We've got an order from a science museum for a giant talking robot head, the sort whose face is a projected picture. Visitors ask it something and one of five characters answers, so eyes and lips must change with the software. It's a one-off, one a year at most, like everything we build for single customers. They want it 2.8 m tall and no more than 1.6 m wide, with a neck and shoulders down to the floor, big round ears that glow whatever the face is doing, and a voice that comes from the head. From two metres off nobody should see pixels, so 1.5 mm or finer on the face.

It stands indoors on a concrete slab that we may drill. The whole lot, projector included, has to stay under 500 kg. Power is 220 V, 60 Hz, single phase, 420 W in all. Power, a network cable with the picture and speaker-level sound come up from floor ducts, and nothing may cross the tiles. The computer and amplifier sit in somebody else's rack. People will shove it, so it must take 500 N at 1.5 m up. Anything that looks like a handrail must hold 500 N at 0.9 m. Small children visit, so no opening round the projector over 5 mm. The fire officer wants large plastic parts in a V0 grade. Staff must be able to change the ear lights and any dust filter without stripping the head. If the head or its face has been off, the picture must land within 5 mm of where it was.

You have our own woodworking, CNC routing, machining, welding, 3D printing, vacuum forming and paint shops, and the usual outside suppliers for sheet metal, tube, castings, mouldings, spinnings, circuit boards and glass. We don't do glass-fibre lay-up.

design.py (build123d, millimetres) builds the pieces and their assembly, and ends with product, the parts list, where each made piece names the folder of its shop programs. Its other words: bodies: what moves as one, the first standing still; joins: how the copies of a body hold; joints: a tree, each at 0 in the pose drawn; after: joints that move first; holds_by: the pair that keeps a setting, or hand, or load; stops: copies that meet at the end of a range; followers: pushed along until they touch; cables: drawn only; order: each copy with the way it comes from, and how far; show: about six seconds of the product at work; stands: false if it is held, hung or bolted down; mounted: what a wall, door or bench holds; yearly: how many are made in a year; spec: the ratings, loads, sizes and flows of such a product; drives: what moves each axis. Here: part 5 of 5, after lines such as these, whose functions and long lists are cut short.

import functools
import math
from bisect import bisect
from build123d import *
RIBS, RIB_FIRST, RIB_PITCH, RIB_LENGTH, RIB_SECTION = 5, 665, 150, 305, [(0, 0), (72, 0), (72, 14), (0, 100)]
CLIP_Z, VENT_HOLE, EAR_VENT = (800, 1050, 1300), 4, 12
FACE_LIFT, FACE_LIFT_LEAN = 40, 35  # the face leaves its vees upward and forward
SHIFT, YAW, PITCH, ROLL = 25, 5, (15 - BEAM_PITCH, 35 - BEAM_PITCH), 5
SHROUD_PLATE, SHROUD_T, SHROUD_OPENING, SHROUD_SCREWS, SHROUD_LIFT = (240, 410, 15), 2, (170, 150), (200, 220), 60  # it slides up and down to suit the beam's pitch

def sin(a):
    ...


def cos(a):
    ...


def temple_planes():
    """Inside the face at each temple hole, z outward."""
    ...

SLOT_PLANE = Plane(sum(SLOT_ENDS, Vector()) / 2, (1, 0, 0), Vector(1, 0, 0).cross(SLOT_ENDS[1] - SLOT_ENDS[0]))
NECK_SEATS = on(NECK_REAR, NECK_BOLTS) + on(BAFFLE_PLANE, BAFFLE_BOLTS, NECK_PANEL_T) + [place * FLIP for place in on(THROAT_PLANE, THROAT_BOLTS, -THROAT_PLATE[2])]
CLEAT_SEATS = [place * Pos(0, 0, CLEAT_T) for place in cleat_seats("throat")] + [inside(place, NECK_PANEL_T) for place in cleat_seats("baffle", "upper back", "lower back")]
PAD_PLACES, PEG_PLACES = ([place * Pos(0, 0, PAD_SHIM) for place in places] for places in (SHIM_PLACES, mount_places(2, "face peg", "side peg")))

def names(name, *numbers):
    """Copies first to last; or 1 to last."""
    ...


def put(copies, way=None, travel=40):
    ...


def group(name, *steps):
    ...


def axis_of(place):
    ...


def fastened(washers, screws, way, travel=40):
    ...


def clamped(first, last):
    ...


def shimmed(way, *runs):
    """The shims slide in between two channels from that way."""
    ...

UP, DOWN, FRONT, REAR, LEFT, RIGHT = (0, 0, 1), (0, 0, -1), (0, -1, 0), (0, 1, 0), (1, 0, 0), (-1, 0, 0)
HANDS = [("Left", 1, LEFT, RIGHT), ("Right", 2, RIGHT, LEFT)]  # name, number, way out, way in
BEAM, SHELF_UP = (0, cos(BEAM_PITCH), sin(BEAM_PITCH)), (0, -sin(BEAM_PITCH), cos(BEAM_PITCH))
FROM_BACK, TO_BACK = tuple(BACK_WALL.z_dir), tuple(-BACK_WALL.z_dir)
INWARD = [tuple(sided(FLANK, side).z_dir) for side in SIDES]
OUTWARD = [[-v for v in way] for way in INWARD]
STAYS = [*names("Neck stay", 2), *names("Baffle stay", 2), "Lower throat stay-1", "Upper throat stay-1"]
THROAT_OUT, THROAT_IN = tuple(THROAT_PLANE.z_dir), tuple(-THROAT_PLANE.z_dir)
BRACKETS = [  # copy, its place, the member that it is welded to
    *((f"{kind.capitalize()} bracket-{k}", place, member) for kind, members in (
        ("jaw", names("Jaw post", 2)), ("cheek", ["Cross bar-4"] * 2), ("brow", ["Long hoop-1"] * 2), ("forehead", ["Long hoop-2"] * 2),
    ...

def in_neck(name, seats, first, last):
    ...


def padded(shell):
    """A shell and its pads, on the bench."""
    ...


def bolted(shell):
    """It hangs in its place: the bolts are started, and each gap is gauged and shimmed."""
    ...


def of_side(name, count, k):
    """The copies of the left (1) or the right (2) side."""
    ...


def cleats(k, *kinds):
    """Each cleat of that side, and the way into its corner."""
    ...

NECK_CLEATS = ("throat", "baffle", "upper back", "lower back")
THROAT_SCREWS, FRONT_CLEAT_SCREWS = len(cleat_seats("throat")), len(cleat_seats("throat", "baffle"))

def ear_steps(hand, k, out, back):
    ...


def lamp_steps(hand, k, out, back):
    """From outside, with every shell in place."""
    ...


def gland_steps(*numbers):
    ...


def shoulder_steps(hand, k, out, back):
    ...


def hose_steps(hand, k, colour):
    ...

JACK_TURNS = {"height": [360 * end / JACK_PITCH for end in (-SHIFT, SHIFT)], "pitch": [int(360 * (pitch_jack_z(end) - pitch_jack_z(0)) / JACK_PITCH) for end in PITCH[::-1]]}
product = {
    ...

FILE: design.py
    "order": [
        put("Base plate-1"), put("Mast-1", UP), put(names("Gusset", 4) + names("Core sleeve", 2), UP), put("Mast flange-1", UP), put(STAYS[:2], REAR), put(names("Stay plate", 2), REAR),
        put(STAYS[2:], FRONT), put(names("Stay plate", 3, 4) + names("Throat plate", 2), FRONT), put(names("Dowel", 2), UP),
        {"put": ["Plinth-1"], "path": [[0, 0, 400], [0, 30, 0], [0, 0, 1200]]}, *fastened(names("Plinth washer", 4), names("Plinth bolt", 4), UP, 80),
        group("gear", put("Gear plate-1"), put(["Earth stud-1", *names("Standoff", 4)], FRONT), *fastened("Earth washer-1", "Earth nut-1", REAR), put("Mains inlet-1", DOWN),
              put("Speaker socket-1", UP), put("Speaker socket nut-1", DOWN), put("Speaker socket-2", RIGHT), put("Speaker socket nut-2", LEFT), *gland_steps(1, 2),
              put("Power supply-1", REAR, 70), put(names("Supply screw", 4), FRONT), put("Dimmer board-1", REAR, 70), put(names("Dimmer screw", 4), REAR), put(names("Pillar", 4), REAR, 70), put(names("Pillar screw", 4), FRONT)),
        put("@gear", REAR, 250), put(names("Gear plate screw", 2), REAR), *fastened("Earth washer-6", "Earth screw-1", REAR),
        # The mast is wired in the open: each ear lead, soldered to its socket, goes down through its clips and its gland to the dimmer.
        *(step for _, k, out, _ in HANDS for step in (
            group(f"tab {k}", put(f"Socket tab-{k}"), put(f"Mast socket-{k}", DOWN), put(f"Mast socket nut-{k}", UP)), put(f"@tab {k}", DOWN), put(of_side("Tab screw", 2, k), DOWN),
            *fastened(*(of_side(name, len(CLIP_Z), k) for name in ("Lead clip", "Clip screw")), out))),
        put("Gear lid-1", REAR), put(names("Lid screw", 4), REAR),
        # The neck is built round the mast, a panel at a time, and its back goes on last.
        group("baffle", put("Baffle-1"), put("Loudspeaker-1", FRONT, 60), put(names("Speaker screw", 4), FRONT), *fastened("Lead clip-8", "Speaker screw-5", REAR)),
        put("@baffle", FRONT, 200), *fastened(names("Neck washer", 5, 8), names("Neck bolt", 5, 8), FRONT), put("Speaker plug-1", LEFT),
        group("throat", put("Throat-1"), put(names("Throat insert", 4), THROAT_IN)), put("@throat", THROAT_OUT, 200),
        *in_neck("Neck washer", NECK_SEATS, 9, 12), *in_neck("Neck bolt", NECK_SEATS, 9, 12),
        *(step for hand, k, out, _ in HANDS for step in (
            group(f"neck side {k}", put(f"{hand} neck side-1"), *(put(copy, way) for copy, way in cleats(k, *NECK_CLEATS))), put(f"@neck side {k}", out, 300))),
        *in_neck("Cleat screw", CLEAT_SEATS, 1, THROAT_SCREWS), put(names("Cleat screw", THROAT_SCREWS + 1, FRONT_CLEAT_SCREWS), FRONT),
        *(step for hand in HANDS for step in shoulder_steps(*hand)),
        group("neck back", put("Neck back-1"), put(names("Neck rib", RIBS), REAR)), put("@neck back", REAR, 200), *fastened(names("Neck washer", 4), names("Neck bolt", 4), REAR),
        put(names("Cleat screw", FRONT_CLEAT_SCREWS + 1, len(CLEAT_SEATS)), REAR), put("Neck hatch-1", REAR), put(names("Neck hatch screw", 6), REAR),
        *(step for k in (1, 2) for step in (group(f"foot plate {k}", put(f"Foot plate-{k}"), put(f"Core sleeve-{k + 2}", UP)), put(f"@foot plate {k}", UP),
                                            group(f"foot {k}", put(f"Hose foot-{k}"), put(f"Hose boss-{k}", UP)), put(f"@foot {k}", UP, 80))),
        put(names("Hose collar", 2), UP),
        *(step for colour in ("silver", "black") for hand, k, _, _ in HANDS for step in hose_steps(hand, k, colour)),
        group("head frame", put("Head flange-1"), put("Skull floor-1", UP), put("Spine-1", UP), put("Spine cap-1", UP), put(names("Cross bar", 3), FRONT),
              put([*names("Long hoop", 2), "Short hoop-1"], FRONT), put(names("Hanger", 2), DOWN), put("Cross bar-4", DOWN), put(names("Jaw post", 2), DOWN),
              put(["Beam-1", "Beam-5"], REAR), put("Beam-3", FRONT), put(["Beam-4", "Ear arm-1"], LEFT), put(["Beam-2", "Ear arm-2"], RIGHT), put("Ear plate-1", LEFT), put("Ear plate-2", RIGHT),
              *(put(bracket, Plane(place).y_dir, 250) for bracket, place, _ in BRACKETS), put("Lifting eye-1", UP),
              *(put(of_side("Ear dowel", 2, k), out) for _, k, out, _ in HANDS)),
        put("@head frame", UP, 400), *(step for part in ("washer", "bolt") for step in (
            {"put": [f"Flange {part}-{k}" for k in numbers], "path": [[0, 0, 60], [0, y, 0]]} for numbers, y in (((4,), -700), ((1, 2, 3, 5, 6, 7, 8), 700)))),
        *fastened(names("Socket washer", 4), names("Socket bolt", 4), UP),
        *(step for hand in HANDS for step in ear_steps(*hand)),
        # The face's bolts are reached by the open top and behind the jaw, the crown's by the open sides and back, the crown sides' by the open back,
        # the skull's by the hatch. None is over 600 from its opening. The shells come off in the opposite order.
        group("face", *padded("Face shell-1"), *(put(f"Temple bush-{k}", tuple(-plane.z_dir)) for k, plane in enumerate(temple_planes(), 1))),
        {"put": ["@face"], "path": [[0, -round(FACE_LIFT * sin(FACE_LIFT_LEAN)), round(FACE_LIFT * cos(FACE_LIFT_LEAN))], [0, -700, 0]]}, *bolted("Face shell-1"),
        group("crown", *padded("Crown-1"), put("Slot back-1", tuple(-SLOT_PLANE.z_dir))), put("@crown", UP, 700), *bolted("Crown-1"),
        *(step for hand, k, _, _ in HANDS for shell, way in [(f"{hand} crown side-1", axis_of(PEG_PLACES[k + 1]))] for step in (
            group(f"crown side {k}", *padded(shell), put(f"{hand} crown plate-1", way)), put(f"@crown side {k}", way, 400), *bolted(shell))),
        group("skull", *padded("Skull-1"), put(names("Hatch boss", 6), FRONT)), put("@skull", REAR, 600), *bolted("Skull-1"), put("Skull hatch-1", REAR), put(names("Skull hatch screw", 6), REAR),
        *(step for hand in HANDS for step in lamp_steps(*hand)),
        group("tray", put("Tray-1"), put([*names("Earth stud", 2, 3), *names("Stand stud", 2), *names("Box stud", 4), "Clip stud-1"], DOWN),
              *(put(names("Housing nut", 2 * k + 1, 2 * k + 2), way) for k, way in enumerate(INWARD)), *fastened("Earth washer-3", "Earth nut-3", UP),
              put("Video socket-1", FRONT), put("Video socket nut-1", REAR), *fastened("Video clip-1", "Clip nut-1", UP)),
        group("mains", put("Mains box-1"), put(names("Panel nut", 2), DOWN), put("Mains inlet-2", FRONT), put("Fan socket-1", REAR), put("Fan socket nut-1", FRONT), *gland_steps(3),
              put(["Terminal strip-1", "Fan supply-1"], UP, 70), put(names("Strip screw", 2), UP), put(names("Supply screw", 5, 6), DOWN)),
        put("@tray", UP), put("@mains", UP), *fastened("Earth washer-2", "Earth nut-2", UP), put(names("Pillar", 5, 8), UP, 70), put("Mains lid-1", UP), put(names("Lid screw", 5, 8), UP),
        group("stand", put("Stand-1"), put("Guide sleeve-1", UP), put("Jack post-1", UP)), put("@stand", UP), put(names("Stand nut", 2), UP), put("Height jack-1", UP, 60),
        group("saddle", put("Saddle-1"), put("Guide post-1", DOWN)), put("@saddle", UP, 100), *shimmed(UP, (1, 2), (3, 4)), put("Reach plate-1", UP), *clamped(1, 2), put("Side plate-1", UP), *clamped(3, 4),
        group("yoke", put("Yoke-1"), put("Jack post-2", UP)), put("@yoke", UP), *clamped(5, 7), put("Pitch jack-1", UP), put("Rocker-1", SHELF_UP, 120), *shimmed(REAR, (5, 6), (7, 8)),
        put("Shelf-1", SHELF_UP, 80), *shimmed([-v for v in SHELF_UP], (9, 11), (12, 14)), put("Projector-1", LEFT, 130), put(names("Projector screw", 4), RIGHT),
        group("left side", put("Left housing side-1"), put(names("Housing nut", 5, 6), INWARD[0]), put("Earth stud-4", OUTWARD[0])),
        group("right side", put("Right housing side-1"), put(names("Housing nut", 7, 8), INWARD[1])),
        group("housing", put("Housing hood-1"), put(names("Door nut", 2), FROM_BACK), put("Clip stud-2", TO_BACK), put("@left side", LEFT), put("@right side", RIGHT), *fastened("Earth washer-4", "Earth nut-4", INWARD[0]),
              *(put([f"Fan frame-{k}", f"Fan rotor-{k}"], FROM_BACK) for k in (1, 2)), put(names("Fan guard", 2), FROM_BACK), put(names("Fan screw", 8), TO_BACK, 60),
              *fastened(names("Fan washer", 8), names("Fan nut", 8), FROM_BACK), *fastened("Lead clip-7", "Clip nut-2", FROM_BACK)),
        put("@housing", UP, 900), *(put(names("Housing screw", 2 * k + 1, 2 * k + 2), way) for k, way in enumerate(OUTWARD)),
        put("Fan plug-1", FRONT, 120), put("Housing door-1", TO_BACK), put(names("Door screw", 2), TO_BACK),
        group("front", put("Housing front-1"), put("Earth stud-5", REAR), put(names("Shroud nut", 4), FRONT), *fastened("Earth washer-5", "Earth nut-5", FRONT)),
        put("@front", REAR, 130), *(put(names("Housing screw", 2 * k + 5, 2 * k + 6), way) for k, way in enumerate(OUTWARD)), put("Filter-1", TO_BACK),
        group("shroud", put("Shroud-1"), put("Glass seat-1", BEAM), put("Shroud plate-1", FRONT), put("Port glass-1", BEAM)), put("@shroud", REAR),
        *fastened(names("Shroud washer", 4), names("Shroud screw", 4), REAR)],
    "show": [
        {"move": {"height jack": JACK_TURNS["height"][1], "reach": -SHIFT}, "seconds": 0.8}, {"move": {"height jack": 0, "reach": 0, "side": SHIFT, "yaw": YAW}, "seconds": 0.8},
        {"move": {"side": 0, "yaw": 0, "pitch jack": JACK_TURNS["pitch"][1], "roll": ROLL, "shroud": -SHROUD_LIFT}, "seconds": 1},
        {"move": {"pitch jack": 0, "roll": 0, "shroud": 0}, "seconds": 1},
        {"light": True, "move": {"fan 1": 1440, "fan 2": 1440}, "seconds": 2.4, "steady": True}],
    "stands": False,
    "mounted": ["Base plate-1", "Tray-1", *names("Foot plate", 2)],  # by six M12, eight M8 and three M10 anchors each, set on site and not drawn
    "spec": {
        "size": [1600, None, 2800], "grams": 400000,
        "volts": 220, "watts": 420, "loads": [{"on": "Face shell-1", "newtons": 500, "way": REAR, "at": [0, -780, 1500]}]}}
